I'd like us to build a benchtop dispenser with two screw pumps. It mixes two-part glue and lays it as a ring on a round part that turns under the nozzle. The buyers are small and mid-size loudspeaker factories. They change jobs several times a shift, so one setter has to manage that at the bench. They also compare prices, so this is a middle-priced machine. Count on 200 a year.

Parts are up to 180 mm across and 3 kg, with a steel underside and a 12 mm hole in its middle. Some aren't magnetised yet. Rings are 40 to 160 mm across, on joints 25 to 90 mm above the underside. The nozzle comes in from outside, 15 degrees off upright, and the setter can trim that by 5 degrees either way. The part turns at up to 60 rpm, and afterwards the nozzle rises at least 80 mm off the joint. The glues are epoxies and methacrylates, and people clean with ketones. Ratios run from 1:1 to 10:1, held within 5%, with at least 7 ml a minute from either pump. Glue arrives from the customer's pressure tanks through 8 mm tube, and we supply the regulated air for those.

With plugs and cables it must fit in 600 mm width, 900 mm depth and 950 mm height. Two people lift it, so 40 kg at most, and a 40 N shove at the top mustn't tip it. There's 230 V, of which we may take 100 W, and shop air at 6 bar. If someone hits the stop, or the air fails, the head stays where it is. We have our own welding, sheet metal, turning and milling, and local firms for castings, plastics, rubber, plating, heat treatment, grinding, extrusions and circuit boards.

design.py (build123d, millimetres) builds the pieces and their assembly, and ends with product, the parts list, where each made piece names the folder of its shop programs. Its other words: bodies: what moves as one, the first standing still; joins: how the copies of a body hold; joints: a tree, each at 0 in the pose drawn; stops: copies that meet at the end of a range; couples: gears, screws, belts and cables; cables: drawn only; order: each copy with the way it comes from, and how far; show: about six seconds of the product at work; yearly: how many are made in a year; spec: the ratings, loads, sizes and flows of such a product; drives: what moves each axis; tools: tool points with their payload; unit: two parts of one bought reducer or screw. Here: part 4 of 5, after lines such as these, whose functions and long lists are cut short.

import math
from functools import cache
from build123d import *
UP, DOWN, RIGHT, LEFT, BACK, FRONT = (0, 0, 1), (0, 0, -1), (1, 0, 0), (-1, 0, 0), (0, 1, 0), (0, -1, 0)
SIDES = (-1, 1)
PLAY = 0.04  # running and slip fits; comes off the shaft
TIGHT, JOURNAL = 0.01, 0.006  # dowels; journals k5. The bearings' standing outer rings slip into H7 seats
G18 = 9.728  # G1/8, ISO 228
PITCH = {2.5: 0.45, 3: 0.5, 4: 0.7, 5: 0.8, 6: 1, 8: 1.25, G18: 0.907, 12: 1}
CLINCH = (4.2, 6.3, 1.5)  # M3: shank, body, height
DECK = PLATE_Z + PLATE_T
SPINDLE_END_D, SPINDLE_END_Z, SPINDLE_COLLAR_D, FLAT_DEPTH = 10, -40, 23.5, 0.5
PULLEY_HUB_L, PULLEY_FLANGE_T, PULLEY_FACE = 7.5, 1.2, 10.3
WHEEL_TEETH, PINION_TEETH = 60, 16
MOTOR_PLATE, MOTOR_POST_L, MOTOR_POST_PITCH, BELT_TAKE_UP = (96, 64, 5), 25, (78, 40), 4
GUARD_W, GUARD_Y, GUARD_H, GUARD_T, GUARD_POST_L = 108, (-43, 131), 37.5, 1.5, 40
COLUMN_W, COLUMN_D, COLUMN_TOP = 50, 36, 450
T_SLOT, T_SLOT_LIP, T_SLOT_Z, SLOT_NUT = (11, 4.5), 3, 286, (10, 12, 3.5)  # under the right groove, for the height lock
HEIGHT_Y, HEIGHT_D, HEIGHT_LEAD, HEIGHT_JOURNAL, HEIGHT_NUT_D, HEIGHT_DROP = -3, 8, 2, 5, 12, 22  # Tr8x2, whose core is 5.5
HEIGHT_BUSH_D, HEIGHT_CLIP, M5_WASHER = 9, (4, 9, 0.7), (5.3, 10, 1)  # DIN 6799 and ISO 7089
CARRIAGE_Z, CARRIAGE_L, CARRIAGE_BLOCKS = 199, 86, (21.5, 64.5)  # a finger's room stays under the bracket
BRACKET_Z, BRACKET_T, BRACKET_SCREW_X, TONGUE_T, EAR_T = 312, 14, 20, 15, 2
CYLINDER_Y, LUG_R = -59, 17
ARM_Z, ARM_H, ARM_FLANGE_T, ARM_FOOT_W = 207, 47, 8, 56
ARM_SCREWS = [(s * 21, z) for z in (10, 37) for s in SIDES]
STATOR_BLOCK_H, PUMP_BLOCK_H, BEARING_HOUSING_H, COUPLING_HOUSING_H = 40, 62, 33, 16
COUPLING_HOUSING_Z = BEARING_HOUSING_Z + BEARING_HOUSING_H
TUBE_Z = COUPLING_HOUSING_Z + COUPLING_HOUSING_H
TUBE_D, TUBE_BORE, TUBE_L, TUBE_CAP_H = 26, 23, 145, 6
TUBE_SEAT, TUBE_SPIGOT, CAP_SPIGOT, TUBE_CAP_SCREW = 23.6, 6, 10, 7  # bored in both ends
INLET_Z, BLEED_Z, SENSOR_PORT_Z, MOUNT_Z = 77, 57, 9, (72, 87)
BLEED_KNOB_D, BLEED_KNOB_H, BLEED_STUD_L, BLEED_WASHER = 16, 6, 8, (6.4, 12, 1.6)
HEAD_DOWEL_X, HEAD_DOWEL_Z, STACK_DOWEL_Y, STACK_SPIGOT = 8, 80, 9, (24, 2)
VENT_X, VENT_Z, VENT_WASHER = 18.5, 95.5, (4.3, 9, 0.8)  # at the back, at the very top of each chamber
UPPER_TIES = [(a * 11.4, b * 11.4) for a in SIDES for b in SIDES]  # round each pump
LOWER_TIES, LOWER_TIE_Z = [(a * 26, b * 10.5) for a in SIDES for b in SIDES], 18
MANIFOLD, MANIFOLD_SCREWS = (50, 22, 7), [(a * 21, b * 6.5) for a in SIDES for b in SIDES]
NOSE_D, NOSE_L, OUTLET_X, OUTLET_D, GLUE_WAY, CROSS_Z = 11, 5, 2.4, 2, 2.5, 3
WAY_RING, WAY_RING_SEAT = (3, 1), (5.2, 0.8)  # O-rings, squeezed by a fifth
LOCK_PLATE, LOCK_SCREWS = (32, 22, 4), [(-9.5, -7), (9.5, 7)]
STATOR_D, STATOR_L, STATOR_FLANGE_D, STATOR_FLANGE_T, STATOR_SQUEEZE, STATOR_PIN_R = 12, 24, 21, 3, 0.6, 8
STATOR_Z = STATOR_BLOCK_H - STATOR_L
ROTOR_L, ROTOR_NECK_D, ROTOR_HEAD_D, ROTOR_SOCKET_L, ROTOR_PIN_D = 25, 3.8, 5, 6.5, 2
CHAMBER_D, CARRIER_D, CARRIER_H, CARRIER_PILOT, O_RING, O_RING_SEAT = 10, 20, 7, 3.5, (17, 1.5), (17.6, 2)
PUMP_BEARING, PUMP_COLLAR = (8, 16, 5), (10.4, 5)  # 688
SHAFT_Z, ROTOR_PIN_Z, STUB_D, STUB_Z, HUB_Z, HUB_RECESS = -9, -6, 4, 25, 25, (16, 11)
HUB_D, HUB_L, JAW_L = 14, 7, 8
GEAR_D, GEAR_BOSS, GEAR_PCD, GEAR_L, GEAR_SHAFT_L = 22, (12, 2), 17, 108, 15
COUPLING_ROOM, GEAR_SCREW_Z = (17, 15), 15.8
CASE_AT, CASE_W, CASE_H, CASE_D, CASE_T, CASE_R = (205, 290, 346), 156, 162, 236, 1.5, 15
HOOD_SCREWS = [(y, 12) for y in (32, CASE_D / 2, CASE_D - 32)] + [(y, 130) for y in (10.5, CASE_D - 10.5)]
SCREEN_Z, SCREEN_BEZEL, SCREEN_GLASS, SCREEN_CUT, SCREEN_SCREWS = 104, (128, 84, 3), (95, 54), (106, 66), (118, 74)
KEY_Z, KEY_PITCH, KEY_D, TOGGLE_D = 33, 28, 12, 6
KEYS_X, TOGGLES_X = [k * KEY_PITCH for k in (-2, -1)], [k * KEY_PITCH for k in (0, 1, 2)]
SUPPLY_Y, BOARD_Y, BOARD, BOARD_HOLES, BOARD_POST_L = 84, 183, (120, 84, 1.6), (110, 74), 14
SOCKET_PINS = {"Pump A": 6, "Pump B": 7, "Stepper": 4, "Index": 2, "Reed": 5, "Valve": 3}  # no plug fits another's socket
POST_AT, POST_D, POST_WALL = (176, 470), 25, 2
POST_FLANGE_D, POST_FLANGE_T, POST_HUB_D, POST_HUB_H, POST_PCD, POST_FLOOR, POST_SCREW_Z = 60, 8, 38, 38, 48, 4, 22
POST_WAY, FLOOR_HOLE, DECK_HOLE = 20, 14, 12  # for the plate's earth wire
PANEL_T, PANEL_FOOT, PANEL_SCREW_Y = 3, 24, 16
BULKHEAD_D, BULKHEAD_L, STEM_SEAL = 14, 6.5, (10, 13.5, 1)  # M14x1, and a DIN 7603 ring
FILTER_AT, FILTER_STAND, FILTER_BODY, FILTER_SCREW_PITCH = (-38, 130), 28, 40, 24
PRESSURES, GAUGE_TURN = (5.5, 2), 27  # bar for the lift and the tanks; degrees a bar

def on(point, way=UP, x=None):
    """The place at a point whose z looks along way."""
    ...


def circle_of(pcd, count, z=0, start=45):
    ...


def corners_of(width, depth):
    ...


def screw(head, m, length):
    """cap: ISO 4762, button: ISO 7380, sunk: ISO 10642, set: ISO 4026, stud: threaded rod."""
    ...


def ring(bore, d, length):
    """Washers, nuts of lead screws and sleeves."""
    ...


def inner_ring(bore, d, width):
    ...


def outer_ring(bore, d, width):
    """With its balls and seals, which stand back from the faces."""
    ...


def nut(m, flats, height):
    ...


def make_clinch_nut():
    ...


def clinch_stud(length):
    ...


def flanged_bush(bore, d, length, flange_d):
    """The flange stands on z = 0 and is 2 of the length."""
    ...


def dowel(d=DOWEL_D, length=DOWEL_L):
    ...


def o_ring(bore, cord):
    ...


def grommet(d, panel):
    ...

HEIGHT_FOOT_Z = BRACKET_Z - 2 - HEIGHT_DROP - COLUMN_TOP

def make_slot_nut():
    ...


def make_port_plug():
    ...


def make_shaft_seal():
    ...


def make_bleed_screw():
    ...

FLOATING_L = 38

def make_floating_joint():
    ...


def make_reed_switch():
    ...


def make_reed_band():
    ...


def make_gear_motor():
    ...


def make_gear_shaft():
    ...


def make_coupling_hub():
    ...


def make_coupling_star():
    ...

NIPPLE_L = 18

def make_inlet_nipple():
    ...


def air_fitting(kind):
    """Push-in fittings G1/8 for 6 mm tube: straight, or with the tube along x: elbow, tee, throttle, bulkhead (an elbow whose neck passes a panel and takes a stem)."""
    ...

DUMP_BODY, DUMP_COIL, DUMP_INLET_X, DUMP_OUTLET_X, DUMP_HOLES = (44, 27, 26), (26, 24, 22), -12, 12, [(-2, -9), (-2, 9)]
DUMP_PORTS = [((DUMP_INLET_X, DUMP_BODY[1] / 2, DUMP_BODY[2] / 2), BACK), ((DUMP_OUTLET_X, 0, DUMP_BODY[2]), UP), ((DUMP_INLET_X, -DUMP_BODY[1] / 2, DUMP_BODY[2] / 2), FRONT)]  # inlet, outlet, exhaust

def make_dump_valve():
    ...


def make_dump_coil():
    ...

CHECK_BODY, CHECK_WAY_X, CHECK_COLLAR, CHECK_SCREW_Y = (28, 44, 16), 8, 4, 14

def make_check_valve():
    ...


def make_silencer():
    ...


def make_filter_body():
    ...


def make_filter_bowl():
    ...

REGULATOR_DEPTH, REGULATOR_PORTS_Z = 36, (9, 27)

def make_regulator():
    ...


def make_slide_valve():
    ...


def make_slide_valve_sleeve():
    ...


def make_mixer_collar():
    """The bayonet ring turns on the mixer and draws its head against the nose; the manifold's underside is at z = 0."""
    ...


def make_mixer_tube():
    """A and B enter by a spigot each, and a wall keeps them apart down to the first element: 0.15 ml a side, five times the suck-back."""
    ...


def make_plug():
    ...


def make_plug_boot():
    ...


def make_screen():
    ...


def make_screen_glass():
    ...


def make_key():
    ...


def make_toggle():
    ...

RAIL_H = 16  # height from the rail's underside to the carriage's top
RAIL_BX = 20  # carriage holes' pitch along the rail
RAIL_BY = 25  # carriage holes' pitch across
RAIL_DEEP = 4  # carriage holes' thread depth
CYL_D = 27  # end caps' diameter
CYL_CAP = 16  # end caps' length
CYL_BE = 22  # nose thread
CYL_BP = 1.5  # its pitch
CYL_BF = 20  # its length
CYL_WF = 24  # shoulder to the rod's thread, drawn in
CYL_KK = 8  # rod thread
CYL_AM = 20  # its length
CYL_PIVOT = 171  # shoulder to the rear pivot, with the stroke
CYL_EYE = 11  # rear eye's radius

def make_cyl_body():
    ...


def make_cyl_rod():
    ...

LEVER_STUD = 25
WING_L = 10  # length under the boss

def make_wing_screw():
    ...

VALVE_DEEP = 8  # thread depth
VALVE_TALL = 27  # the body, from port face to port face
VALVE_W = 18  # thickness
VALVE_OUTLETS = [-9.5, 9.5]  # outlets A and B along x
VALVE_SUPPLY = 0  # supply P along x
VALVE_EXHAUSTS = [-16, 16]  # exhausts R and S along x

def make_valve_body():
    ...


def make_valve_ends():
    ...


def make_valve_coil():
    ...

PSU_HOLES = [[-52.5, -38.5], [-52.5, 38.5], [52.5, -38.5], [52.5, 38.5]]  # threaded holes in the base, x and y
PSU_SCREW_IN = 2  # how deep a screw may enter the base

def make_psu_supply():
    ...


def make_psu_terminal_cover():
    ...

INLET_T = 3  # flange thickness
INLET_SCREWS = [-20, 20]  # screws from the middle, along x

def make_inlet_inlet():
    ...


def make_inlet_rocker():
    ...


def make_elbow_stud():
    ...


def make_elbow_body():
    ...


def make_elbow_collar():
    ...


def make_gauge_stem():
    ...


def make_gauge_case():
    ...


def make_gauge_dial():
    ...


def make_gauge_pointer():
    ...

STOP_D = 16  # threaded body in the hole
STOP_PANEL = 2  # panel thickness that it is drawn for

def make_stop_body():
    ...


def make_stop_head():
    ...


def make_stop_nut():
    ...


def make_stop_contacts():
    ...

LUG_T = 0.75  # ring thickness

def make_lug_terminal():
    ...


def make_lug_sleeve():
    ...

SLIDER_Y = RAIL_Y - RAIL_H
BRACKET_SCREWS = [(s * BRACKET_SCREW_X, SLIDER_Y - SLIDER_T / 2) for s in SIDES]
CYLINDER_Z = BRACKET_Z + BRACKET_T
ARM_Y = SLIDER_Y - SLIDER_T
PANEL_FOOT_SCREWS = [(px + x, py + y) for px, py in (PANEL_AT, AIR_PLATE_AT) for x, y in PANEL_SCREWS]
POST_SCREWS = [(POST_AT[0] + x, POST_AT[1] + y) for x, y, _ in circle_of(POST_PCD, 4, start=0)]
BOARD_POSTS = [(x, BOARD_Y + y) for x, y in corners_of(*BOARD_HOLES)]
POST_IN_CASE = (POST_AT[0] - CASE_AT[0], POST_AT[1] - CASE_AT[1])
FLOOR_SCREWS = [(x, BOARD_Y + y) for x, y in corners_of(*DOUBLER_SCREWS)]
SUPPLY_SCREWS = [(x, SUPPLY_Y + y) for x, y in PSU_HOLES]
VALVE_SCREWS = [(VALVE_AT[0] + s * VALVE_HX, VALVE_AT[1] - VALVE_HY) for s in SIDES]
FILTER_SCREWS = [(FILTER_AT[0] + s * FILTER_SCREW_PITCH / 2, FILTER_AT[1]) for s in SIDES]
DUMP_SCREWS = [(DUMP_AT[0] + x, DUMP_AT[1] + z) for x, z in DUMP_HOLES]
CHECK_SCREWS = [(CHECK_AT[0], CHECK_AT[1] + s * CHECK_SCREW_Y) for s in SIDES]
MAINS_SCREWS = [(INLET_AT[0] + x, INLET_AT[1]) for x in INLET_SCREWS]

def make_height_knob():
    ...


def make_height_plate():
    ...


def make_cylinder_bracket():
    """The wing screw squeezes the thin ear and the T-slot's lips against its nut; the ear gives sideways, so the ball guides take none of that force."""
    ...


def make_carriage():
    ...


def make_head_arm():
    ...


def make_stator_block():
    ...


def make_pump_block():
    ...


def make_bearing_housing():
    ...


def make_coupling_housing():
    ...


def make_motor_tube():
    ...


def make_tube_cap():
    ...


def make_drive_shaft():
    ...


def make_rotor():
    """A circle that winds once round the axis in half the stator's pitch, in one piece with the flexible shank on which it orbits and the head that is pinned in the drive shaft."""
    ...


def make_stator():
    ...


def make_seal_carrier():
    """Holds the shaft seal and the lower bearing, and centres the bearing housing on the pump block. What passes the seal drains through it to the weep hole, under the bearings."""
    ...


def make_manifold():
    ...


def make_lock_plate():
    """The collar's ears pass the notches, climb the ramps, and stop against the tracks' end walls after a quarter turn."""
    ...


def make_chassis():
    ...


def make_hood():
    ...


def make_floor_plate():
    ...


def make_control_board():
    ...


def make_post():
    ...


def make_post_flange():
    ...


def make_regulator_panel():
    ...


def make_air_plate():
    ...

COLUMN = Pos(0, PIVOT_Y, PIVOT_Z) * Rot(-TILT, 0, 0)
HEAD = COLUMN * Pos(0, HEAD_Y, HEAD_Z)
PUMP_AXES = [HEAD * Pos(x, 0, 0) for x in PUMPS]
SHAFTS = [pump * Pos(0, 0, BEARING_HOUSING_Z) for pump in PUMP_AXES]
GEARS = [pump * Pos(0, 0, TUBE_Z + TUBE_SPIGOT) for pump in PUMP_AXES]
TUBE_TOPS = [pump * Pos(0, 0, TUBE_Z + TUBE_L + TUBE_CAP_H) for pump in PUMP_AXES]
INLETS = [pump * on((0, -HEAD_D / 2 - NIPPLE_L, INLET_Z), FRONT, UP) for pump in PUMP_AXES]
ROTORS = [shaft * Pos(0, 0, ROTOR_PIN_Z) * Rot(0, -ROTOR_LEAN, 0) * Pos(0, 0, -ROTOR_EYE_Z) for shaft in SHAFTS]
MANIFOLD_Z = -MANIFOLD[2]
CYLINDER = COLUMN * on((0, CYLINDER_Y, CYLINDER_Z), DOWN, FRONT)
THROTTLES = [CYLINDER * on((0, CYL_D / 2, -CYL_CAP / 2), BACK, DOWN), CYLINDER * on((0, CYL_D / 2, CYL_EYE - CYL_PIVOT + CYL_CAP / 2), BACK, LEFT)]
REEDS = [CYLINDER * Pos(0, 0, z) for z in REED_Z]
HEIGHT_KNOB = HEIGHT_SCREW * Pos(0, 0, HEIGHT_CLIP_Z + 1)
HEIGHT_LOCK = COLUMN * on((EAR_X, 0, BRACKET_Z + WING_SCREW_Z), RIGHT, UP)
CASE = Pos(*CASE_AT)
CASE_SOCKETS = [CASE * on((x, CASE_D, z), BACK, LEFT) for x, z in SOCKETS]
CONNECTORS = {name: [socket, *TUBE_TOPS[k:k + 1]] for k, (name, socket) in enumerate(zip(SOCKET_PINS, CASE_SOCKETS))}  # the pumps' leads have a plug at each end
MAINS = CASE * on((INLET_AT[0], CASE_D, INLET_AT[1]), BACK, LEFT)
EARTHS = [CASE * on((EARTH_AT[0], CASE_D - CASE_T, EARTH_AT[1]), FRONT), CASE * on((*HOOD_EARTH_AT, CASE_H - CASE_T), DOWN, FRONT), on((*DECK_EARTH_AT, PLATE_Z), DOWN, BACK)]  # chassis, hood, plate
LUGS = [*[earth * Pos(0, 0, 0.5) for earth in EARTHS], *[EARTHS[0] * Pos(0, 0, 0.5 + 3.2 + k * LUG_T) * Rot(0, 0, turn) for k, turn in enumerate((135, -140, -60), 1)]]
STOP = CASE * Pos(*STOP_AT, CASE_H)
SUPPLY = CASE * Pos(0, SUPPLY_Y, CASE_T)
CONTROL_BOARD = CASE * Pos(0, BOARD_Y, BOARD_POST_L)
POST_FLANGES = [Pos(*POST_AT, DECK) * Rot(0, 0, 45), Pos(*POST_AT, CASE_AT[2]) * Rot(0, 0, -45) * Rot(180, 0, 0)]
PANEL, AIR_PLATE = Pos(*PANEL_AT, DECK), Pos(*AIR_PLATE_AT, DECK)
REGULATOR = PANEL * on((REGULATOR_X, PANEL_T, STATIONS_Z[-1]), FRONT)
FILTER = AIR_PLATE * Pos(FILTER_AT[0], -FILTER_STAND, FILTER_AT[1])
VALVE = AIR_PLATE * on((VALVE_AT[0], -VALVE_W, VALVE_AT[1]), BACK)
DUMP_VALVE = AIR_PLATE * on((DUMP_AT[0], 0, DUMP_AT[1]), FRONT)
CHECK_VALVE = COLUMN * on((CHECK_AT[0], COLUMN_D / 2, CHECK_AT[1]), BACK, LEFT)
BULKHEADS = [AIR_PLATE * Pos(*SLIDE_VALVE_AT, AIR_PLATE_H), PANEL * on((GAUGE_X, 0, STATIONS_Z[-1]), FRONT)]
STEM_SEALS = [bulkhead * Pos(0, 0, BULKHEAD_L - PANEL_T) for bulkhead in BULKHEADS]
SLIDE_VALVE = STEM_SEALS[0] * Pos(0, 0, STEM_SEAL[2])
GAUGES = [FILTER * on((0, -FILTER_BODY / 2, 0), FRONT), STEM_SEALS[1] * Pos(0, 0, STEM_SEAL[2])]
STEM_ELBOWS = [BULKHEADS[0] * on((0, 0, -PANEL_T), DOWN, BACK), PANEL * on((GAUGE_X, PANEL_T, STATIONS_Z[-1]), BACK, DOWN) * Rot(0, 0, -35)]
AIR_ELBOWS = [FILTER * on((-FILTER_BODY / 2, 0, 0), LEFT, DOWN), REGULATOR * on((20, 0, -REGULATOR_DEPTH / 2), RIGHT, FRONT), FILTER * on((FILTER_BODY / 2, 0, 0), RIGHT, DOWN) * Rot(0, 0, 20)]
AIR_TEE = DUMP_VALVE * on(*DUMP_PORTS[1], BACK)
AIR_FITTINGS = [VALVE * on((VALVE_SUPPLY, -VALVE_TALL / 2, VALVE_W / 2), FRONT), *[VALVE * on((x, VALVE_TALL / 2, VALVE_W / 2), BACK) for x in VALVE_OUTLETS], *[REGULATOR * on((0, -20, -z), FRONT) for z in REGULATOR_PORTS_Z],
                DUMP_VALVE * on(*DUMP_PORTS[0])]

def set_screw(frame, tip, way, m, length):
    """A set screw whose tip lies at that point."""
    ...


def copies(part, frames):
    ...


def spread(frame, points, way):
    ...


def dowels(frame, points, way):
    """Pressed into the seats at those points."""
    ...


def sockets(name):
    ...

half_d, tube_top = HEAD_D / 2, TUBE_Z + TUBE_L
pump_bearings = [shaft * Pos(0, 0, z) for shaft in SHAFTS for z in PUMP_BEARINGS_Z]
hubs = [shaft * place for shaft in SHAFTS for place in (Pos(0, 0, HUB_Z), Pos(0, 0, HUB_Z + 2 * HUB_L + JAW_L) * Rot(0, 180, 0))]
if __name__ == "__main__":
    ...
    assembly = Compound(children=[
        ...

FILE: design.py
        COLUMN * on((0, HEIGHT_Y, BRACKET_Z), DOWN) * flanged_bush(HEIGHT_D + 0.1, HEIGHT_NUT_D - PLAY, BRACKET_T + 2, TONGUE_T - 0.5),  # Height nut-1
        HEIGHT_KNOB * make_height_knob(),  # Height knob-1
        COLUMN * Pos(0, SLIDER_Y, CYLINDER_Z) * make_height_plate(),  # Height plate-1
        COLUMN * Pos(0, 0, BRACKET_Z) * make_cylinder_bracket(),  # Cylinder bracket-1
        *copies(screw("cap", 5, 16), spread(COLUMN, [(*p, BRACKET_Z + 5.5) for p in BRACKET_SCREWS], DOWN)),  # Bracket screw
        HEIGHT_LOCK * ring(*M5_WASHER),  # Wing washer-1
        HEIGHT_LOCK * Pos(0, 0, M5_WASHER[2]) * make_wing_screw(),  # Wing screw-1
        HEIGHT_LOCK * Pos(0, 0, -EAR_T - PLAY - T_SLOT_LIP) * Rot(0, 0, 90) * make_slot_nut(),  # Slot nut-1
        CHECK_VALVE * make_check_valve(),  # Check valve-1
        *copies(screw("cap", 4, 22), spread(COLUMN, [(x, COLUMN_D / 2 + CHECK_BODY[2], z) for x, z in CHECK_SCREWS], BACK)),  # Check valve screw
        CYLINDER * make_cyl_body(),  # Cylinder-1
        CYLINDER * make_cyl_rod(),  # Cylinder rod-1
        COLUMN * on((0, CYLINDER_Y, BRACKET_Z), DOWN) * nut(CYL_BE, 29, 6),  # Cylinder nut-1
        *copies(air_fitting("throttle"), THROTTLES),  # Flow control
        *copies(make_reed_switch(), REEDS),  # Reed switch
        *copies(make_reed_band(), REEDS),  # Reed band
        COLUMN * Pos(0, CYLINDER_Y, ARM_Z + ARM_H) * make_floating_joint(),  # Floating joint-1
        COLUMN * Pos(0, CYLINDER_Y, ARM_Z + ARM_H + FLOATING_L) * nut(8, 13, 4),  # Rod nut-1
        COLUMN * Pos(0, SLIDER_Y, CARRIAGE_Z) * make_carriage(),  # Carriage-1
        COLUMN * Pos(0, ARM_Y, ARM_Z) * make_head_arm(),  # Head arm-1
        *copies(screw("cap", 5, 16), spread(COLUMN, [(x, ARM_Y - ARM_FLANGE_T, ARM_Z + z) for x, z in ARM_SCREWS], FRONT)),  # Arm screw
        # Head
        *dowels(HEAD, [(s * HEAD_DOWEL_X, half_d, HEAD_DOWEL_Z) for s in SIDES], FRONT),  # Head dowel
        *copies(screw("cap", 4, 35), spread(HEAD, [(0, 4.5 - half_d, z) for z in MOUNT_Z], FRONT)),  # Head screw
        HEAD * Pos(0, 0, STATOR_BLOCK_H) * make_pump_block(),  # Pump block-1
        HEAD * make_stator_block(),  # Stator block-1
        *dowels(HEAD, [(0, s * STACK_DOWEL_Y, STATOR_BLOCK_H) for s in SIDES], UP),  # Stack dowel

        *copies(screw("cap", 3, 30), spread(HEAD, [(*p, LOWER_TIE_Z) for p in LOWER_TIES], DOWN)),  # Lower tie screw
        *copies(make_stator(), [pump * Pos(0, 0, STATOR_Z) for pump in PUMP_AXES]),  # Stator
        *copies(ring(0, 2 + TIGHT, 6), [pump * Pos(0, STATOR_PIN_R, STATOR_BLOCK_H - STATOR_FLANGE_T - 4.5) for pump in PUMP_AXES]),  # Stator dowel
        *copies(make_rotor(), ROTORS),  # Rotor
        *copies(dowel(ROTOR_PIN_D, PUMP_BEARING[0]), [shaft * on((0, PUMP_BEARING[0] / 2, ROTOR_PIN_Z), FRONT) for shaft in SHAFTS]),  # Rotor pin
        *copies(make_drive_shaft(), SHAFTS),  # Drive shaft
        *copies(inner_ring(*PUMP_BEARING), pump_bearings),  # Pump bearing inner
        *copies(outer_ring(*PUMP_BEARING), pump_bearings),  # Pump bearing outer
        *copies(make_seal_carrier(), SHAFTS),  # Seal carrier
        *copies(make_shaft_seal(), [shaft * Pos(0, 0, 0.2 - CARRIER_PILOT) for shaft in SHAFTS]),  # Shaft seal
        *copies(o_ring(*O_RING), [shaft * Pos(0, 0, O_RING_SEAT[1] / 2 - CARRIER_PILOT) for shaft in SHAFTS]),  # O-ring
        *copies(make_bearing_housing(), SHAFTS),  # Bearing housing
        *copies(make_coupling_hub(), hubs),  # Coupling hub
        *[set_screw(hub, (0, STUB_D / 2 - FLAT_DEPTH, HUB_L / 2), BACK, 3, 5) for hub in hubs],  # Hub screw
        *copies(make_coupling_star(), [shaft * Pos(0, 0, HUB_Z + HUB_L) for shaft in SHAFTS]),  # Coupling star
        *copies(make_coupling_housing(), [pump * Pos(0, 0, COUPLING_HOUSING_Z) for pump in PUMP_AXES]),  # Coupling housing
        *copies(screw("cap", 3, 55), [pump * Pos(*p, TUBE_Z) for pump in PUMP_AXES for p in UPPER_TIES]),  # Upper tie screw
        *copies(make_gear_motor(), GEARS),  # Pump motor
        *copies(make_gear_shaft(), GEARS),  # Pump motor shaft
        *copies(screw("button", 2.5, 10), [pump * on(p, DOWN) for pump in PUMP_AXES for p in circle_of(GEAR_PCD, 4, COUPLING_HOUSING_Z + GEAR_SCREW_Z)]),  # Pump motor screw
        *copies(make_motor_tube(), [pump * Pos(0, 0, TUBE_Z) for pump in PUMP_AXES]),  # Motor tube
        *copies(make_tube_cap(), [pump * Pos(0, 0, tube_top) for pump in PUMP_AXES]),  # Tube cap
        *copies(screw("button", 2.5, 5), [pump * on((0, TUBE_D / 2, z), BACK) for pump in PUMP_AXES for z in (TUBE_Z + TUBE_SPIGOT / 2, tube_top - TUBE_CAP_SCREW)]),  # Tube screw
        *sockets("Pump A"),  # Pump A socket
        *sockets("Pump B"),  # Pump B socket
        *sockets("Stepper"),  # Stepper socket
        *sockets("Index"),  # Index socket
        *sockets("Reed"),  # Reed socket
        *sockets("Valve"),  # Valve socket
        *copies(make_plug(), CONNECTORS["Pump A"]),  # Pump A plug
        *copies(make_plug(), CONNECTORS["Pump B"]),  # Pump B plug
        *copies(make_plug(), CONNECTORS["Stepper"]),  # Stepper plug
        *copies(make_plug(), CONNECTORS["Index"]),  # Index plug
        *copies(make_plug(), CONNECTORS["Reed"]),  # Reed plug
        *copies(make_plug(), CONNECTORS["Valve"]),  # Valve plug
        *copies(make_plug_boot(), CASE_SOCKETS + TUBE_TOPS),  # Plug boot
        *copies(make_inlet_nipple(), [pump * on((0, -half_d, INLET_Z), FRONT) for pump in PUMP_AXES]),  # Inlet nipple
        *copies(make_elbow_stud(), INLETS),  # Inlet stud
        *copies(make_elbow_body(), INLETS),  # Inlet elbow
        *copies(make_elbow_collar(), INLETS),  # Inlet collar
        *copies(ring(*BLEED_WASHER), [pump * on((0, -half_d, BLEED_Z), FRONT) for pump in PUMP_AXES]),  # Bleed washer
        *copies(make_bleed_screw(), [pump * on((0, -half_d - BLEED_WASHER[2], BLEED_Z), FRONT) for pump in PUMP_AXES]),  # Bleed screw
        *copies(ring(*VENT_WASHER), spread(HEAD, [(s * VENT_X, half_d, VENT_Z) for s in SIDES], BACK)),  # Vent washer
        *copies(screw("cap", 4, 8), spread(HEAD, [(s * VENT_X, half_d + VENT_WASHER[2], VENT_Z) for s in SIDES], BACK)),  # Vent screw
        *copies(ring(6.2, 10, 1), [pump * on((0, -half_d, SENSOR_PORT_Z), FRONT) for pump in PUMP_AXES]),  # Port seal
        *copies(make_port_plug(), [pump * on((0, -half_d - 1, SENSOR_PORT_Z), FRONT) for pump in PUMP_AXES]),  # Port plug
        *copies(o_ring(*WAY_RING), [pump * Pos(0, 0, -WAY_RING_SEAT[1] / 2) for pump in PUMP_AXES]),  # Manifold O-ring
        HEAD * Pos(0, 0, MANIFOLD_Z) * make_manifold(),  # Manifold-1
        *copies(screw("set", 3, 6), [HEAD * on((s * MANIFOLD[0] / 2, 0, MANIFOLD_Z + CROSS_Z), (s, 0, 0)) for s in SIDES]),  # Manifold plug
        *copies(screw("cap", 3, 12), spread(HEAD, [(*p, MANIFOLD_Z) for p in MANIFOLD_SCREWS], DOWN)),  # Manifold screw
        HEAD * Pos(0, 0, MANIFOLD_Z - LOCK_PLATE[2]) * make_lock_plate(),  # Lock plate-1
        *copies(screw("button", 3, 16), spread(HEAD, [(*p, MANIFOLD_Z - LOCK_PLATE[2]) for p in LOCK_SCREWS], DOWN)),  # Lock plate screw
        HEAD * Pos(0, 0, MANIFOLD_Z) * make_mixer_collar(),  # Mixer collar-1
        HEAD * Pos(0, 0, MANIFOLD_Z) * make_mixer_tube(),  # Mixer tube-1
        # Controller
        *copies(make_post_flange(), POST_FLANGES),  # Post flange
        Pos(*POST_AT, DECK + POST_FLOOR) * make_post(),  # Post-1
        *copies(screw("cap", 6, 8), [flange * on((POST_D / 2 + 8, 0, POST_SCREW_Z), RIGHT) for flange in POST_FLANGES]),  # Post clamp screw
        *copies(screw("cap", 5, 16), [Pos(*p, DECK + POST_FLANGE_T) for p in POST_SCREWS]),  # Post screw
        *copies(screw("cap", 5, 16), [on((*p, CASE_AT[2] - POST_FLANGE_T), DOWN) for p in POST_SCREWS]),  # Case screw
        CASE * make_chassis(),  # Chassis-1
        CASE * Pos(0, 0, CASE_T) * make_floor_plate(),  # Floor plate-1
        *copies(screw("button", 4, 8), spread(CASE, [(*p, 0) for p in FLOOR_SCREWS], DOWN)),  # Floor screw
        CASE * Pos(*POST_IN_CASE, CASE_T) * grommet(FLOOR_HOLE, CASE_T),  # Floor grommet-1
        *copies(make_clinch_nut(), [CASE * on((s * (CASE_W / 2 - 2 * CASE_T), y, z), (-s, 0, 0)) for s in SIDES for y, z in HOOD_SCREWS]),  # Hood nut
        *copies(make_clinch_nut(), spread(CASE, [(x, CASE_T, SCREEN_Z + z) for x, z in corners_of(*SCREEN_SCREWS)], BACK)),  # Screen nut
        *copies(ring(3, CLINCH[0], BOARD_POST_L), spread(CASE, [(*p, 0) for p in BOARD_POSTS], UP)),  # Board standoff
        CONTROL_BOARD * make_control_board(),  # Control board-1
        *copies(screw("button", 3, 6), spread(CASE, [(*p, BOARD_POST_L + BOARD[2]) for p in BOARD_POSTS], UP)),  # Board screw
        SUPPLY * make_psu_supply(),  # Power supply-1
        SUPPLY * make_psu_terminal_cover(),  # Terminal cover-1
        *copies(ring(3.2, 9, 1), spread(CASE, [(*p, 0) for p in SUPPLY_SCREWS], DOWN)),  # Supply washer
        *copies(screw("button", 3, 4), spread(CASE, [(*p, -1) for p in SUPPLY_SCREWS], DOWN)),  # Supply screw
        MAINS * make_inlet_inlet(),  # Mains inlet-1
        MAINS * make_inlet_rocker(),  # Mains rocker-1
        *copies(make_clinch_nut(), spread(CASE, [(x, CASE_D - CASE_T, z) for x, z in MAINS_SCREWS], FRONT)),  # Mains nut
        *copies(screw("sunk", 3, 8), spread(MAINS, [(x, 0, INLET_T) for x in INLET_SCREWS], UP)),  # Mains screw
        EARTHS[0] * Pos(0, 0, -CASE_T) * clinch_stud(12),  # Earth stud-1
        EARTHS[1] * Pos(0, 0, -CASE_T) * clinch_stud(8),  # Hood stud-1
        LUGS[2] * Pos(0, 0, LUG_T) * screw("button", 4, 8),  # Earth screw-1
        *copies(ring(4.3, 8, 0.5), EARTHS),  # Earth washer
        *copies(nut(4, 7, 3.2), [LUGS[k] * Pos(0, 0, LUG_T) for k in (0, 5, 1)]),  # Earth nut
        *copies(make_lug_terminal(), LUGS),  # Earth terminal
        *copies(make_lug_sleeve(), LUGS),  # Earth sleeve
        *copies(nut(12, 14, 2), [socket * on((0, 0, -CASE_T), DOWN) for socket in CASE_SOCKETS]),  # Socket nut
        CASE * on((0, 0, SCREEN_Z), FRONT) * make_screen(),  # Screen-1
        CASE * on((0, 0, SCREEN_Z), FRONT) * make_screen_glass(),  # Screen glass-1
        *copies(screw("sunk", 3, 8), spread(CASE, [(x, -SCREEN_BEZEL[2], SCREEN_Z + z) for x, z in corners_of(*SCREEN_SCREWS)], FRONT)),  # Screen screw
        *copies(make_key(), spread(CASE, [(x, 0, KEY_Z) for x in KEYS_X], FRONT)),  # Push button
        *copies(nut(KEY_D, 14, 2.5), spread(CASE, [(x, CASE_T, KEY_Z) for x in KEYS_X], BACK)),  # Button nut
        *copies(make_toggle(), spread(CASE, [(x, CASE_T, KEY_Z) for x in TOGGLES_X], FRONT)),  # Toggle switch
        *copies(nut(TOGGLE_D, 8, 2), spread(CASE, [(x, 0, KEY_Z) for x in TOGGLES_X], FRONT)),  # Toggle nut
        CASE * make_hood(),  # Hood-1
        *copies(screw("button", 3, 6), [CASE * on((s * CASE_W / 2, y, z), (s, 0, 0)) for s in SIDES for y, z in HOOD_SCREWS]),  # Hood screw
        STOP * make_stop_body(),  # Stop button-1
        STOP * make_stop_head(),  # Stop button head-1
        STOP * Pos(0, 0, STOP_PANEL - CASE_T) * make_stop_nut(),  # Stop button nut-1
        STOP * make_stop_contacts(),  # Stop button contacts-1
        # Air
        PANEL * make_regulator_panel(),  # Regulator panel-1
        AIR_PLATE * make_air_plate(),  # Air plate-1
        *copies(screw("button", 5, 12), [Pos(*p, DECK + PANEL_T) for p in PANEL_FOOT_SCREWS]),  # Panel screw
        REGULATOR * make_regulator(),  # Tank regulator-1
        REGULATOR * Pos(0, 0, PANEL_T) * ring(32, 40, 6),  # Regulator nut-1
        FILTER * make_filter_body(),  # Filter regulator-1
        FILTER * Pos(0, 0, 27) * ring(34, 38, 6),  # Filter ring-1
        FILTER * make_filter_bowl(),  # Filter bowl-1
        FILTER * on((0, 0, 7 - FILTER_BODY / 2), DOWN) * ring(10, 18, 30),  # Filter element-1
        *copies(screw("button", 4, 10), spread(AIR_PLATE, [(x, PANEL_T, z) for x, z in FILTER_SCREWS], BACK)),  # Filter screw
        *copies(make_gauge_stem(), GAUGES),  # Gauge stem
        *copies(make_gauge_case(), GAUGES),  # Gauge case
        GAUGES[0] * make_gauge_dial(),  # Air dial-1
        GAUGES[1] * make_gauge_dial(),  # Tank dial-1
        GAUGES[0] * Rot(0, 0, -GAUGE_TURN * PRESSURES[0]) * make_gauge_pointer(),  # Air pointer-1
        GAUGES[1] * Rot(0, 0, -GAUGE_TURN * PRESSURES[1]) * make_gauge_pointer(),  # Tank pointer-1
        VALVE * make_valve_body(),  # Air valve-1
        VALVE * make_valve_ends(),  # Air valve ends-1
        VALVE * make_valve_coil(),  # Air valve coil-1
        *copies(screw("cap", 3, 22), spread(AIR_PLATE, [(x, -VALVE_W, z) for x, z in VALVE_SCREWS], FRONT)),  # Valve screw
        DUMP_VALVE * make_dump_valve(),  # Dump valve-1
        DUMP_VALVE * make_dump_coil(),  # Dump valve coil-1
        *copies(screw("cap", 3, 30), spread(AIR_PLATE, [(x, -DUMP_BODY[2], z) for x, z in DUMP_SCREWS], FRONT)),  # Dump valve screw
        *copies(make_silencer(), spread(VALVE, [(x, -VALVE_TALL / 2, VALVE_W / 2) for x in VALVE_EXHAUSTS], FRONT) + [DUMP_VALVE * on(*DUMP_PORTS[2])]),  # Silencer
        SLIDE_VALVE * make_slide_valve(),  # Slide valve-1
        SLIDE_VALVE * make_slide_valve_sleeve(),  # Slide valve sleeve-1
        *copies(air_fitting("straight"), AIR_FITTINGS),  # Air fitting
        *copies(air_fitting("elbow"), AIR_ELBOWS),  # Air elbow
        *copies(air_fitting("bulkhead"), STEM_ELBOWS),  # Stem elbow
        *copies(nut(BULKHEAD_D, 17, 3), BULKHEADS),  # Bulkhead nut
        *copies(ring(*STEM_SEAL), STEM_SEALS),  # Stem seal
        AIR_TEE * air_fitting("tee"),  # Air tee-1
    ])


# ---- The product

def spot(frame, point=(0, 0, 0)):
    return [round(v, 3) for v in (frame * Pos(*point)).position]


def heading(frame, way=UP):
    return [round(v, 5) for v in (frame * Pos(*way)).position - frame.position]


def some(name, first, last=None):
    """Copies first to last, or the first so many."""
    return [f"{name}-{k}" for k in (range(first, last + 1) if last else range(1, first + 1))]


def one(*names):
    return [f"{name}-1" for name in names]


def made(name, material, finish, **more):
    return {name: {"folder": name.lower().replace(" ", "_"), "material": material, "finish": finish, **more}}


def thread(male, d, start, end, pitch=None):
    return {"male": male, "d": d, "pitch": pitch or PITCH[d], "from": list(start), "to": list(end)}


def axial(male, d, low, high, pitch=None):
    return thread(male, d, (0, 0, low), (0, 0, high), pitch)


def unit(sold_as, *parts):
    """Each part: name, material, finish, grams, threads."""
    return {name: {"bought": sold_as, "material": material, "finish": finish, "grams": grams, **({"threads": list(threads)} if threads else {})} for name, material, finish, grams, *threads in parts}


def standard(sold_as, *names, finish="stainless steel"):
    return {name: {"bought": sold_as, "finish": finish} for name in names}


ALLOY, STAINLESS, WETTED, C45, SHEET = "aluminium 6061-T6", "stainless steel 304", "stainless steel 316", "steel C45", "steel DC01"
BLUE, ELBOW_BLUE, DARK, CASE_GREY, PANEL_GREY = "#0592c2 anodised", "#2f63c4 plastic", "#35383d anodised", "#b9c2c2 paint", "#555a61 paint"
GREY_ALLOY = "#6b6f73 anodised"
PORT = axial(True, G18, -5, 0)
PIECES = {
    **made("Base plate", STAINLESS, "stainless steel"), **made("Leg", ALLOY, "aluminium"),
    **made("Spindle housing", ALLOY, "aluminium"), **made("Bearing cap", ALLOY, "aluminium"), **made("Spindle", C45, "ground steel"), **made("Nest", C45, "chrome"),
    **made("Motor plate", "mild steel S235", "zinc steel"), **made("Index flag", SHEET, "zinc steel"), **made("Sensor bracket", SHEET, "zinc steel"), **made("Belt guard", SHEET, "zinc steel"),
    **made("Slide base", C45, "chrome"), **made("Saddle", ALLOY, GREY_ALLOY), **made("Gib", "brass C360", "brass"), **made("End block", ALLOY, "aluminium"),
    **made("Radius knob", ALLOY, DARK), **made("Height knob", ALLOY, "aluminium"), **made("Cheek", ALLOY, GREY_ALLOY), **made("Pivot pin", "stainless steel 303", "stainless steel"),
    **made("Column", ALLOY, "aluminium"), **made("Rail stop", ALLOY, "aluminium"), **made("Column cap", ALLOY, "aluminium"), **made("Height plate", ALLOY, "aluminium"),
    **made("Cylinder bracket", ALLOY, "aluminium"), **made("Carriage", ALLOY, "aluminium"), **made("Head arm", ALLOY, "aluminium"),
    **made("Pump block", ALLOY, BLUE), **made("Stator block", ALLOY, DARK), **made("Bearing housing", ALLOY, DARK), **made("Coupling housing", ALLOY, BLUE), **made("Motor tube", ALLOY, BLUE), **made("Tube cap", ALLOY, BLUE),
    **made("Drive shaft", WETTED, "ground steel"), **made("Rotor", "stainless steel 420", "stainless steel"), **made("Seal carrier", "stainless steel 303", "stainless steel"),
    **made("Stator", "rubber FFKM", "#d2581e rubber"),  # amines, methacrylates and ketones don't swell it
    **made("Manifold", "stainless steel 303", "stainless steel"), **made("Lock plate", ALLOY, DARK),
    **made("Chassis", SHEET, CASE_GREY), **made("Hood", SHEET, CASE_GREY), **made("Control board", "FR4", "green plastic"), **made("Post", STAINLESS, "stainless steel"), **made("Post flange", ALLOY, "aluminium"),
    **made("Floor plate", ALLOY, "aluminium"), **made("Regulator panel", "mild steel S235", PANEL_GREY), **made("Air plate", "mild steel S235", PANEL_GREY),
    # Screws, nuts and small standard parts
    **standard("ROD M6x16", "Leg stud"), **standard("ISO7380 M2.5x10", "Pump motor screw"), **standard("ISO4762 M3x10", "Block screw"), **standard("ISO4762 M3x12", "Rail screw", "Manifold screw"),
    **standard("ISO4762 M3x22", "Valve screw"), **standard("ISO4762 M3x30", "Lower tie screw", "Dump valve screw"), **standard("ISO4762 M3x55", "Upper tie screw"), **standard("ISO4762 M4x20", "Rail stop screw"),
    **standard("ISO4762 M4x35", "Head screw"), **standard("ISO4762 M5x10", "Stepper screw"), **standard("ISO4762 M5x12", "Foot screw", "Housing screw", "Motor plate screw"),
    **standard("ISO4762 M5x16", "Column cap screw", "Arm screw", "Post screw", "Bracket screw", "Case screw"), **standard("ISO7380 M5x8", "Guard screw"), **standard("ISO4762 M5x25", "End block screw"),
    **standard("ISO4762 M6x8", "Post clamp screw", finish="black steel"), **standard("ISO7380 M2.5x5", "Tube screw"), **standard("ISO7380 M3x4", "Supply screw"), **standard("ISO7380 M3x6", "Board screw", "Hood screw"),
    **standard("ISO7380 M3x16", "Lock plate screw"), **standard("ISO7380 M4x8", "Clip screw", "Flag screw", "Sensor screw", "Floor screw", "Earth screw"), **standard("ISO7380 M4x10", "Filter screw"), **standard("STUD M4x12", "Earth stud"), **standard("STUD M4x8", "Hood stud"),
    **standard("ISO7380 M5x12", "Panel screw"), **standard("ISO4762 M4x8", "Vent screw"), **standard("ISO4762 M4x22", "Check valve screw"), **standard("ISO7380 M6x20", "Cheek screw"), **standard("ISO10642 M3x8", "Screen screw", "Mains screw"),
    **standard("ISO10642 M3x10", "Bearing cap screw"), **standard("ISO10642 M5x16", "Slide screw"), **standard("ISO4026 M3x4", "Pinion screw", finish="black steel"), **standard("ISO4026 M3x5", "Hub screw", finish="black steel"),
    **standard("ISO4026 M4x6", "Knob screw", finish="black steel"), **standard("ISO4026 M4x12", "Gib screw", finish="black steel"), **standard("ISO4026 M5x12", "Nest screw", "Pulley screw", finish="black steel"),
    **standard("ISO4032 M4", "Earth nut"), **standard("ISO4035 M8", "Rod nut"), **standard("ISO4035 M8x1", "Sensor nut"), **standard("ISO7089 M8", "Lever washer"), **standard("DIN6799 8", "Pivot clip"),
    **standard("ISO4032 M5", "Height stop nut"), **standard("ISO7089 M5", "Height washer", "Wing washer"), **standard("DIN6799 4", "Height clip"), **standard("MAGNET 8x3", "Nest magnet", finish="nickel"),
    **standard("ISO2338 4x10", "Head dowel", "Stack dowel", "Cheek dowel", "End dowel"), **standard("ISO2338 2x8", "Rotor pin"),
    **standard("ISO2338 2x6", "Stator dowel"), **standard("CLINCH M3", "Hood nut", "Screen nut", "Mains nut"), **standard("STANDOFF M3x14", "Board standoff"),
    **standard("BEARING 6804", "Table bearing inner", "Table bearing outer", finish="ground steel"), **standard("BEARING 688", "Pump bearing inner", "Pump bearing outer", finish="ground steel"),
    **standard("ISO4026 M3x6", "Manifold plug"), **standard("NYLON M6", "Bleed washer", finish="white plastic"), **standard("NYLON M4", "Vent washer", finish="white plastic"),
    **{name: {"bought": f"ORING {bore}x{cord}", "material": "rubber FFKM", "finish": "black rubber"} for name, (bore, cord) in (("O-ring", O_RING), ("Manifold O-ring", WAY_RING))},
    **unit("rubber foot 25 x 12 with steel washer", ("Foot", "rubber", "black rubber", 6)),
    "Grommet": {"bought": "rubber grommet for a 22 mm hole, 22 x 18, 12 mm panel", "material": "rubber", "finish": "black rubber", "grams": 3, "flexible": True},
    "Floor grommet": {"bought": "rubber grommet for a 14 mm hole, 14 x 10, 1.5 mm panel", "material": "rubber", "finish": "black rubber", "grams": 1, "flexible": True},
    **unit("nylon P-clip 15, M4", ("Cable clip", "PA6", "black plastic", 1)),
    **unit("hexagon standoff M5 x 25, male and female", ("Motor post", "mild steel", "zinc steel", 10, axial(True, 5, 0, 6), axial(False, 5, -MOTOR_POST_L, 10 - MOTOR_POST_L))),
    **unit("hexagon standoff M5 x 40, male and female", ("Guard post", "mild steel", "zinc steel", 17, axial(True, 5, 0, 6), axial(False, 5, -GUARD_POST_L, 10 - GUARD_POST_L))),
    **unit("heavy washer M3, DIN 7349", ("Supply washer", "stainless steel", "stainless steel", 0.4)),
    **unit("serrated lock washer M4, DIN 6798", ("Earth washer", "spring steel", "zinc steel", 0.15)),
    **unit("sealing ring 6 x 10 x 1, DIN 7603", ("Port seal", "aluminium", "aluminium", 0.2)),
    **unit("sealing ring 10 x 13.5 x 1, DIN 7603", ("Stem seal", "copper", "copper", 0.6)),
    **unit("blanking plug M6 for flush pressure sensor ports", ("Port plug", "stainless steel", "stainless steel", 3.5, axial(True, 6, -8, 0))),
    **unit("sliding T-slot nut M5 for slot 6", ("Slot nut", "mild steel", "zinc steel", 2.7, axial(False, 5, -SLOT_NUT[2], 0))),
    **unit("flanged sintered bush 8 x 12 x 12, flange 16 x 2", ("Feed bush", "sintered bronze", "bronze", 7)),
    **unit("plain polymer thrust washer 8 x 15 x 0.5", ("Feed washer", "POM", "grey plastic", 0.1)),
    **unit("flanged sintered bush 5 x 9 x 10, flange 13 x 2", ("Height bush", "sintered bronze", "bronze", 5)),
    **unit("adjustable clamping lever M4 x 25, lever 45 mm, zinc", ("Slide lock", "mild steel", "blackened steel", 9, axial(True, 4, -LEVER_STUD, 0)), ("Slide lock handle", "zinc die casting", "black paint", 25)),
    **unit("stainless thumb screw M6 x 8 with a knurled acetal knob of 16", ("Bleed screw", "stainless steel", "white plastic", 5, axial(True, 6, -BLEED_STUD_L, 0))),
    **unit("wing screw M5 x 10, DIN 316, zinc steel", ("Wing screw", "mild steel", "zinc steel", 7.4, axial(True, 5, -WING_L, 0))),
    **unit("adjustable clamping lever M8 x 25, lever 78 mm, zinc", ("Lever stud", "mild steel", "blackened steel", 34, axial(True, 8, -LEVER_STUD, 0)), ("Lever handle", "zinc die casting", "black paint", 101)),
    # Drives and guides
    **unit("NEMA stepper motor 23, 56 x 41, D shaft 6.35, 1.5 A, 0.55 N m", ("Stepper caps", "die-cast aluminium", "aluminium", 106), ("Stepper stator", "laminated steel", "black paint", 338), ("Stepper shaft", "stainless steel 303", "ground steel", 6)),
    **unit("timing pulley HTD 3M, 60 teeth, 9 mm belt, bore 10", ("Table pulley", "aluminium", "aluminium", 99, thread(False, 5, (5, 0, PULLEY_HUB_L / 2), (16.5, 0, PULLEY_HUB_L / 2)))),
    **unit("timing pulley HTD 3M, 16 teeth, 9 mm belt, bore 6.35", ("Motor pulley", "aluminium", "aluminium", 6, thread(False, 3, (3, 0, PULLEY_HUB_L / 2), (6.5, 0, PULLEY_HUB_L / 2)))),
    "Belt": {"bought": "timing belt round-tooth 3 mm, 9 wide, endless, 300 long, 100 teeth", "material": "rubber CR", "finish": "black rubber", "grams": 6, "flexible": True},
    **unit("inductive proximity sensor M8 x 1, 24 V, two wires, range 2 mm", ("Index sensor", "brass", "chrome", 12, axial(True, 8, -30, 0, 1))),
    **unit("lead screw set Tr12x2, 250 long, ends machined, with bronze nut", ("Feed screw", "steel C45", "steel", 195), ("Feed nut", "phosphor bronze", "bronze", 29)),
    **unit("lead screw set Tr8x2, 200 long, ends machined, with bronze nut", ("Height screw", "stainless steel 304", "steel", 68, axial(True, 5, HEIGHT_FOOT_Z - 8, HEIGHT_FOOT_Z)), ("Height nut", "phosphor bronze", "bronze", 9)),
    **unit("profile rail and carriage miniature 15, standard, 400 long, 4.61 kN", ("Rail", "bearing steel", "ground steel", 424),
           ("Rail block", "bearing steel", "ground steel", 59, *[thread(False, 3, (x, y, RAIL_H), (x, y, RAIL_H - RAIL_DEEP)) for x, y in corners_of(RAIL_BX, RAIL_BY)])),
    **unit("round air cylinder 20 x 100, magnetic piston, 188 N at 6 bar",
           ("Cylinder", "stainless steel 304 and aluminium", "aluminium", 172, axial(True, CYL_BE, 0, CYL_BF, CYL_BP), *[thread(False, G18, (0, CYL_D / 2, z), (0, CYL_D / 2 - 5, z)) for z in (-CYL_CAP / 2, CYL_EYE - CYL_PIVOT + CYL_CAP / 2)]),
           ("Cylinder rod", "stainless steel", "chrome", 85, axial(True, CYL_KK, CYL_WF, CYL_WF + CYL_AM))),
    **unit("nose nut M22 x 1.5 for air cylinders, 29 x 6", ("Cylinder nut", "mild steel", "zinc steel", 16, axial(False, CYL_BE, 0, 6, CYL_BP))),
    **unit("floating joint M8 for air cylinders", ("Floating joint", "mild steel", "blackened steel", 50, axial(True, 8, -10, 0), axial(False, 8, FLOATING_L - 12, FLOATING_L))),
    **unit("reed switch 24 V for round cylinders", ("Reed switch", "PA6", "black plastic", 2)),
    "Reed band": {"bought": "sensor band clamp for a 20 mm cylinder", "material": "stainless steel", "finish": "stainless steel", "grams": 2.5, "flexible": True},
    **unit("planetary gear motor with encoder, 22 mm, 24 V 20 W, 53:1, 120 rpm, 0.5 N m",
           ("Pump motor", "steel", "steel", 190, *[thread(False, 2.5, (x, y, 0), (x, y, 5)) for x, y, _ in circle_of(GEAR_PCD, 4)]), ("Pump motor shaft", "steel C45", "steel", 2)),
    **unit("jaw coupling 14 x 22, bores 4 and 4, 0.7 N m", ("Coupling hub", "aluminium", "aluminium", 3, thread(False, 3, (0, STUB_D / 2, HUB_L / 2), (0, HUB_D / 2, HUB_L / 2))), ("Coupling star", "TPU", "black plastic", 1)),
    "Shaft seal": {"bought": "spring-energised PTFE rotary lip seal 8 x 12 x 3, 20 bar", "material": "PTFE", "finish": "white plastic", "grams": 0.4, "flexible": True},
    # Glue and air
    **unit("push-in elbow G1/8, 8 mm tube, swivelling, 10 bar", ("Inlet stud", "brass", "chrome", 8, axial(True, G18, -6, 0)), ("Inlet elbow", "PBT", ELBOW_BLUE, 5.6), ("Inlet collar", "POM", ELBOW_BLUE, 0.42)),
    **unit("hexagon extension nipple G1/8, 18 long, with captive sealing ring", ("Inlet nipple", "stainless steel", "stainless steel", 16, axial(True, G18, -6, 0), axial(False, G18, NIPPLE_L - 8, NIPPLE_L))),
    **unit("static mixer with two separate inlets, 8 elements, 88 long", ("Mixer tube", "PP", "#d5d8da plastic", 1.8)),
    **unit("bayonet ring for static mixers", ("Mixer collar", "PP", "#7d858c plastic", 1)),
    **unit("air filter regulator G1/8, 0.5 to 8.5 bar, with backflow and bowl",
           ("Filter regulator", "aluminium", "black paint", 170, *[thread(False, G18, Vector(way) * FILTER_BODY / 2, Vector(way) * (FILTER_BODY / 2 - 11)) for way in (LEFT, RIGHT, FRONT)],
            *[thread(False, 4, (s * FILTER_SCREW_PITCH / 2, FILTER_STAND, 0), (s * FILTER_SCREW_PITCH / 2, FILTER_STAND - 8, 0)) for s in SIDES],
            axial(True, 34, 20, 34, 1.5), axial(False, 34, -20, -13, 1.5), axial(True, 10, -25, -13, 1)),
           ("Filter ring", "PA6", "#c8203c plastic", 2, axial(False, 34, 0, 6, 1.5)), ("Filter bowl", "PC", "clear", 20, axial(True, 34, -20, -14, 1.5)), ("Filter element", "sintered bronze", "brass", 22, axial(False, 10, 0, 12, 1))),
    **unit("air pressure regulator G1/8, 0.5 to 8.5 bar, with backflow, panel mount",
           ("Tank regulator", "aluminium", "#4a4f55 plastic", 130, axial(True, 32, 0, 11, 1.5), thread(False, G18, (20, 0, -REGULATOR_DEPTH / 2), (12, 0, -REGULATOR_DEPTH / 2)),
            *[thread(False, G18, (0, -20, -z), (0, -12, -z)) for z in REGULATOR_PORTS_Z])),
    **unit("panel nut M32 x 1.5", ("Regulator nut", "PA6", "#2c4f94 plastic", 3, axial(False, 32, 0, 6, 1.5))),
    **unit("back-entry pressure gauge 40, 0 to 10 bar, G1/8", ("Gauge stem", "brass", "brass", 23, axial(True, G18, -8, 0)), ("Gauge case", "mild steel S235", "chrome", 47),
           ("Air dial", "aluminium", "white paint", 1.5), ("Air pointer", "aluminium", "black paint", 0.15), ("Tank dial", "aluminium", "#4a4843 paint", 1.5), ("Tank pointer", "aluminium", "white paint", 0.15)),
    **unit("pneumatic solenoid valve 5/2, G1/8, 24 V DC",
           ("Air valve", "aluminium", "black paint", 58, *[thread(False, G18, (x, s * VALVE_TALL / 2, VALVE_W / 2), (x, s * (VALVE_TALL / 2 - VALVE_DEEP), VALVE_W / 2)) for s, row in ((1, VALVE_OUTLETS), (-1, [VALVE_SUPPLY, *VALVE_EXHAUSTS])) for x in row]),
           ("Air valve ends", "PA6", "black plastic", 8), ("Air valve coil", "PA6 over copper", "black plastic", 55)),
    **unit("soft-start and dump solenoid valve 3/2, normally closed, G1/8, 24 V DC 3 W",
           ("Dump valve", "aluminium", "black paint", 75, *[thread(False, G18, point, Vector(point) - Vector(way) * 8) for point, way in DUMP_PORTS]), ("Dump valve coil", "PA6 over copper", "black plastic", 50)),
    **unit("double pilot-operated check valve with manual release, 6 mm tube", ("Check valve", "aluminium", "aluminium", 55)),
    **unit("hand slide valve 3/2, G1/8, 6 mm tube", ("Slide valve", "brass", "chrome", 55, axial(True, G18, -8, 0)), ("Slide valve sleeve", "aluminium", "#0a8fd0 paint", 25)),
    **unit("exhaust silencer G1/8", ("Silencer", "sintered bronze", "brass", 9, PORT)),
    **unit("one-way flow control, meter-out, G1/8, 6 mm tube", ("Flow control", "brass", "chrome", 25, PORT)),
    **unit("push-in connector G1/8, 6 mm tube", ("Air fitting", "brass", "chrome", 14, PORT)),
    **unit("push-in angle connector G1/8, 6 mm tube", ("Air elbow", "PBT", "black plastic", 12, PORT)),
    **unit("push-in branch tee G1/8, 6 mm tube", ("Air tee", "PBT", "black plastic", 15, PORT)),
    **unit("push-in bulkhead angle connector M14 x 1, female G1/8, 6 mm tube", ("Stem elbow", "brass", "chrome", 24, axial(True, BULKHEAD_D, -BULKHEAD_L, 0, 1), axial(False, G18, -BULKHEAD_L, 10 - BULKHEAD_L))),
    **unit("thin nut M14 x 1", ("Bulkhead nut", "brass", "chrome", 2.4, axial(False, BULKHEAD_D, 0, 3, 1))),
    # Electrics
    **{name: part for lead, pins in SOCKET_PINS.items() for name, part in (
        unit(f"round panel socket GX12, {pins} pins, keyed, 3 A", (f"{lead} socket", "zinc", "chrome", 6, axial(True, 12, -8, 0), axial(True, 12, 2, 9)))
        | unit(f"round cable plug GX12, {pins} contacts, keyed, 3 A", (f"{lead} plug", "zinc", "chrome", 12, axial(False, 12, 2.5, 9)))).items()},
    **unit("rubber boot for GX12 plugs", ("Plug boot", "rubber", "black rubber", 2)),
    **unit("thin nut M12 x 1", ("Socket nut", "brass", "chrome", 1, axial(False, 12, 0, 2)), ("Button nut", "brass", "chrome", 1, axial(False, 12, 0, 2.5))),
    **unit("enclosed power supply 24 V 108 W, 4.5 A, 129 x 97 x 30", ("Power supply", "aluminium", "aluminium", 340, *[thread(False, 3, (x, y, 0), (x, y, PSU_SCREW_IN)) for x, y in PSU_HOLES]), ("Terminal cover", "PC", "clear", 2)),
    **unit("IEC appliance inlet with switch and fuse, C14, 10 A, screwed", ("Mains inlet", "PA6", "black plastic", 28), ("Mains rocker", "PC", "red plastic", 1.5)),
    **unit("crimp ring terminal M4, red, 0.5-1.5 mm2", ("Earth terminal", "copper, tinned", "tin", 0.56), ("Earth sleeve", "PVC", "red plastic", 0.08)),

    **unit("serial touch screen 4.3 inch, 24 V 3 W", ("Screen", "ABS", "#2b3c6b plastic", 190), ("Screen glass", "glass", "#6aa8f5 plastic", 13)),
    **unit("panel push button 12 mm, momentary, flush, 2 A", ("Push button", "stainless steel", "stainless steel", 6, axial(True, KEY_D, -12, 0))),
    **unit("miniature lever switch with M6 bush, three positions, 3 A", ("Toggle switch", "brass", "#4c4a44 paint", 4, axial(True, TOGGLE_D, 0, 9, 0.75))),
    **unit("thin nut M6 x 0.75", ("Toggle nut", "brass", "chrome", 0.4, axial(False, TOGGLE_D, 0, 2, 0.75))),
    **unit("emergency stop button 16 mm, 30 mm head, twist release, 2 NC", ("Stop button", "PA6", "black plastic", 5, axial(True, STOP_D, -9.5, -0.5, 1)), ("Stop button head", "PA6", "red plastic", 6),
           ("Stop button nut", "PA6", "grey plastic", 1.5, axial(False, STOP_D, -5.9, -2, 1)), ("Stop button contacts", "PA6", "grey plastic", 5)),
    # The work
    **{name: {**part, "prop": True} for name, part in unit("loudspeaker chassis 6.5 inch with its magnet", ("Speaker yoke", "mild steel", "zinc steel", 225), ("Speaker magnet", "ferrite", "#484c52 paint", 425),
                                                           ("Speaker top plate", "mild steel", "zinc steel", 205), ("Speaker basket", "steel DC01", "#1b1b1d paint", 170)).items()},
}


def pump_parts(k):
    """What turns with pump k."""
    return [f"{name}-{k}" for name in ("Drive shaft", "Rotor", "Rotor pin", "Pump motor shaft", "Coupling star")] + [c for name in ("Pump bearing inner", "Coupling hub", "Hub screw") for c in some(name, 2 * k - 1, 2 * k)]


SPEAKER_PARTS = one("Speaker yoke", "Speaker magnet", "Speaker top plate", "Speaker basket")
HEAD_PAIRS = ("Head dowel", "Head screw", "Stator", "Stator dowel", "Stack dowel", "Seal carrier", "Shaft seal", "O-ring", "Bearing housing", "Coupling housing", "Pump motor", "Motor tube", "Tube cap", "Vent washer", "Vent screw",
              "Inlet nipple", "Inlet stud", "Inlet elbow", "Inlet collar", "Bleed washer", "Bleed screw", "Port seal", "Port plug", "Manifold O-ring", "Manifold plug", "Lock plate screw")
PLUGS = one(*[f"{name} plug" for name in SOCKET_PINS]) + ["Pump A plug-2", "Pump B plug-2"]  # in the order of their boots
HEAD_SOCKETS = ["Pump A socket-2", "Pump B socket-2"]
BODIES = {
    "frame": one("Base plate"),
    "table": one("Spindle", "Nest", "Nest screw", "Table pulley", "Pulley screw", "Index flag", "Flag screw") + some("Table bearing inner", 2) + some("Nest magnet", 3) + SPEAKER_PARTS,
    "stepper rotor": one("Stepper shaft", "Motor pulley", "Pinion screw"),
    "feed screw": one("Feed screw", "Radius knob", "Knob screw"),
    "saddle": one("Saddle", "Feed nut", "Gib", "Slide lock", "Slide lock handle", "Pivot pin", "Pivot clip") + some("Gib screw", 3) + some("Cheek", 2) + some("Cheek screw", 4) + some("Cheek dowel", 4),
    "column": one("Column", "Rail stop", "Column cap", "Height bush", "Lever washer", "Lever stud", "Lever handle", "Check valve") + some("Check valve screw", 2) + some("Rail", 2) + some("Rail screw", 20) + some("Rail stop screw", 2)
    + some("Column cap screw", 2) + some("Cable clip", 3, 5) + some("Clip screw", 3, 5),
    "height screw": [*one("Height screw", "Height knob", "Height clip", "Height stop nut"), *some("Height washer", 2), "Knob screw-2"],
    "height slide": one("Cylinder bracket", "Height plate", "Height nut", "Wing screw", "Wing washer", "Slot nut", "Cylinder", "Cylinder nut") + some("Rail block", 5, 6) + some("Block screw", 17, 24) + some("Bracket screw", 2) + some("Flow control", 2) + some("Reed switch", 2) + some("Reed band", 2),
    "head": one("Carriage", "Head arm", "Cylinder rod", "Floating joint", "Rod nut", "Pump block", "Stator block", "Manifold", "Lock plate", "Mixer collar", "Mixer tube") + some("Rail block", 4) + some("Block screw", 16)
    + [c for name in HEAD_PAIRS for c in some(name, 2)] + [c for name in ("Arm screw", "Lower tie screw", "Pump bearing outer", "Tube screw", "Manifold screw") for c in some(name, 4)] + some("Upper tie screw", 8) + some("Pump motor screw", 8)
    + HEAD_SOCKETS + PLUGS[6:] + some("Plug boot", 7, 8),
    "pump A": pump_parts(1),
    "pump B": pump_parts(2),
    "air gauge hand": ["Air pointer-1"],
    "tank gauge hand": ["Tank pointer-1"],
}

# Set screws, gib screws, leg studs, the height screw's stop nut and the screws of the turntable and its motor are set with threadlocker,
# the manifold's plugs and the filter's gauge with thread sealant. The push-in fittings come with captive sealing rings.
JOINS = [
    *[[c, "Spindle-1", "press"] for c in some("Table bearing inner", 2)],
    ["Speaker yoke-1", "Nest-1", "magnet"], *[[c, "Nest-1", "glue"] for c in some("Nest magnet", 3)],
    *[[f"Feed bush-{k}", f"End block-{k}", "press"] for k in (1, 2)], ["Height bush-1", "Column cap-1", "press"],
    ["Feed nut-1", "Saddle-1", "glue"], ["Height nut-1", "Cylinder bracket-1", "glue"],  # retaining compound, against a shoulder
    ["Pivot clip-1", "Pivot pin-1", "snap"], ["Height clip-1", "Height screw-1", "snap"], *[[f"Reed band-{k}", c, "clamp"] for k in (1, 2) for c in ("Cylinder-1", f"Reed switch-{k}")],
    *[[c, "Head arm-1", "press"] for c in some("Head dowel", 2)], *[[c, "Stator block-1", "press"] for c in some("Stator dowel", 2) + some("Stack dowel", 2)],
    *[[c, "Saddle-1", "press"] for c in some("Cheek dowel", 4)], *[[c, "Slide base-1", "press"] for c in some("End dowel", 2)],
    *[[f"Rotor pin-{k}", f"Drive shaft-{k}", "press"] for k in (1, 2)], *[[f"Shaft seal-{k}", f"Seal carrier-{k}", "press"] for k in (1, 2)],
    ["Mixer tube-1", "Manifold-1", "press"], *[[f"Plug boot-{k}", plug, "press"] for k, plug in enumerate(PLUGS, 1)],
    *[[f"Pump bearing inner-{k}", f"Drive shaft-{(k + 1) // 2}", "press"] for k in range(1, 5)],
    *[[c, "Chassis-1", "press"] for c in some("Hood nut", 10) + some("Screen nut", 4) + some("Mains nut", 2) + some("Board standoff", 4) + one("Earth stud")], ["Hood stud-1", "Hood-1", "press"],
    ["Air dial-1", "Gauge case-1", "press"], ["Tank dial-1", "Gauge case-2", "press"], *[[f"Inlet {name}-{k}", f"Inlet elbow-{k}", "snap"] for k in (1, 2) for name in ("stud", "collar")],
]

RISE, AHEAD, BEHIND = heading(COLUMN), heading(COLUMN, FRONT), heading(COLUMN, BACK)
SINK = heading(COLUMN, DOWN)
TABLE_RATIO = WHEEL_TEETH / PINION_TEETH
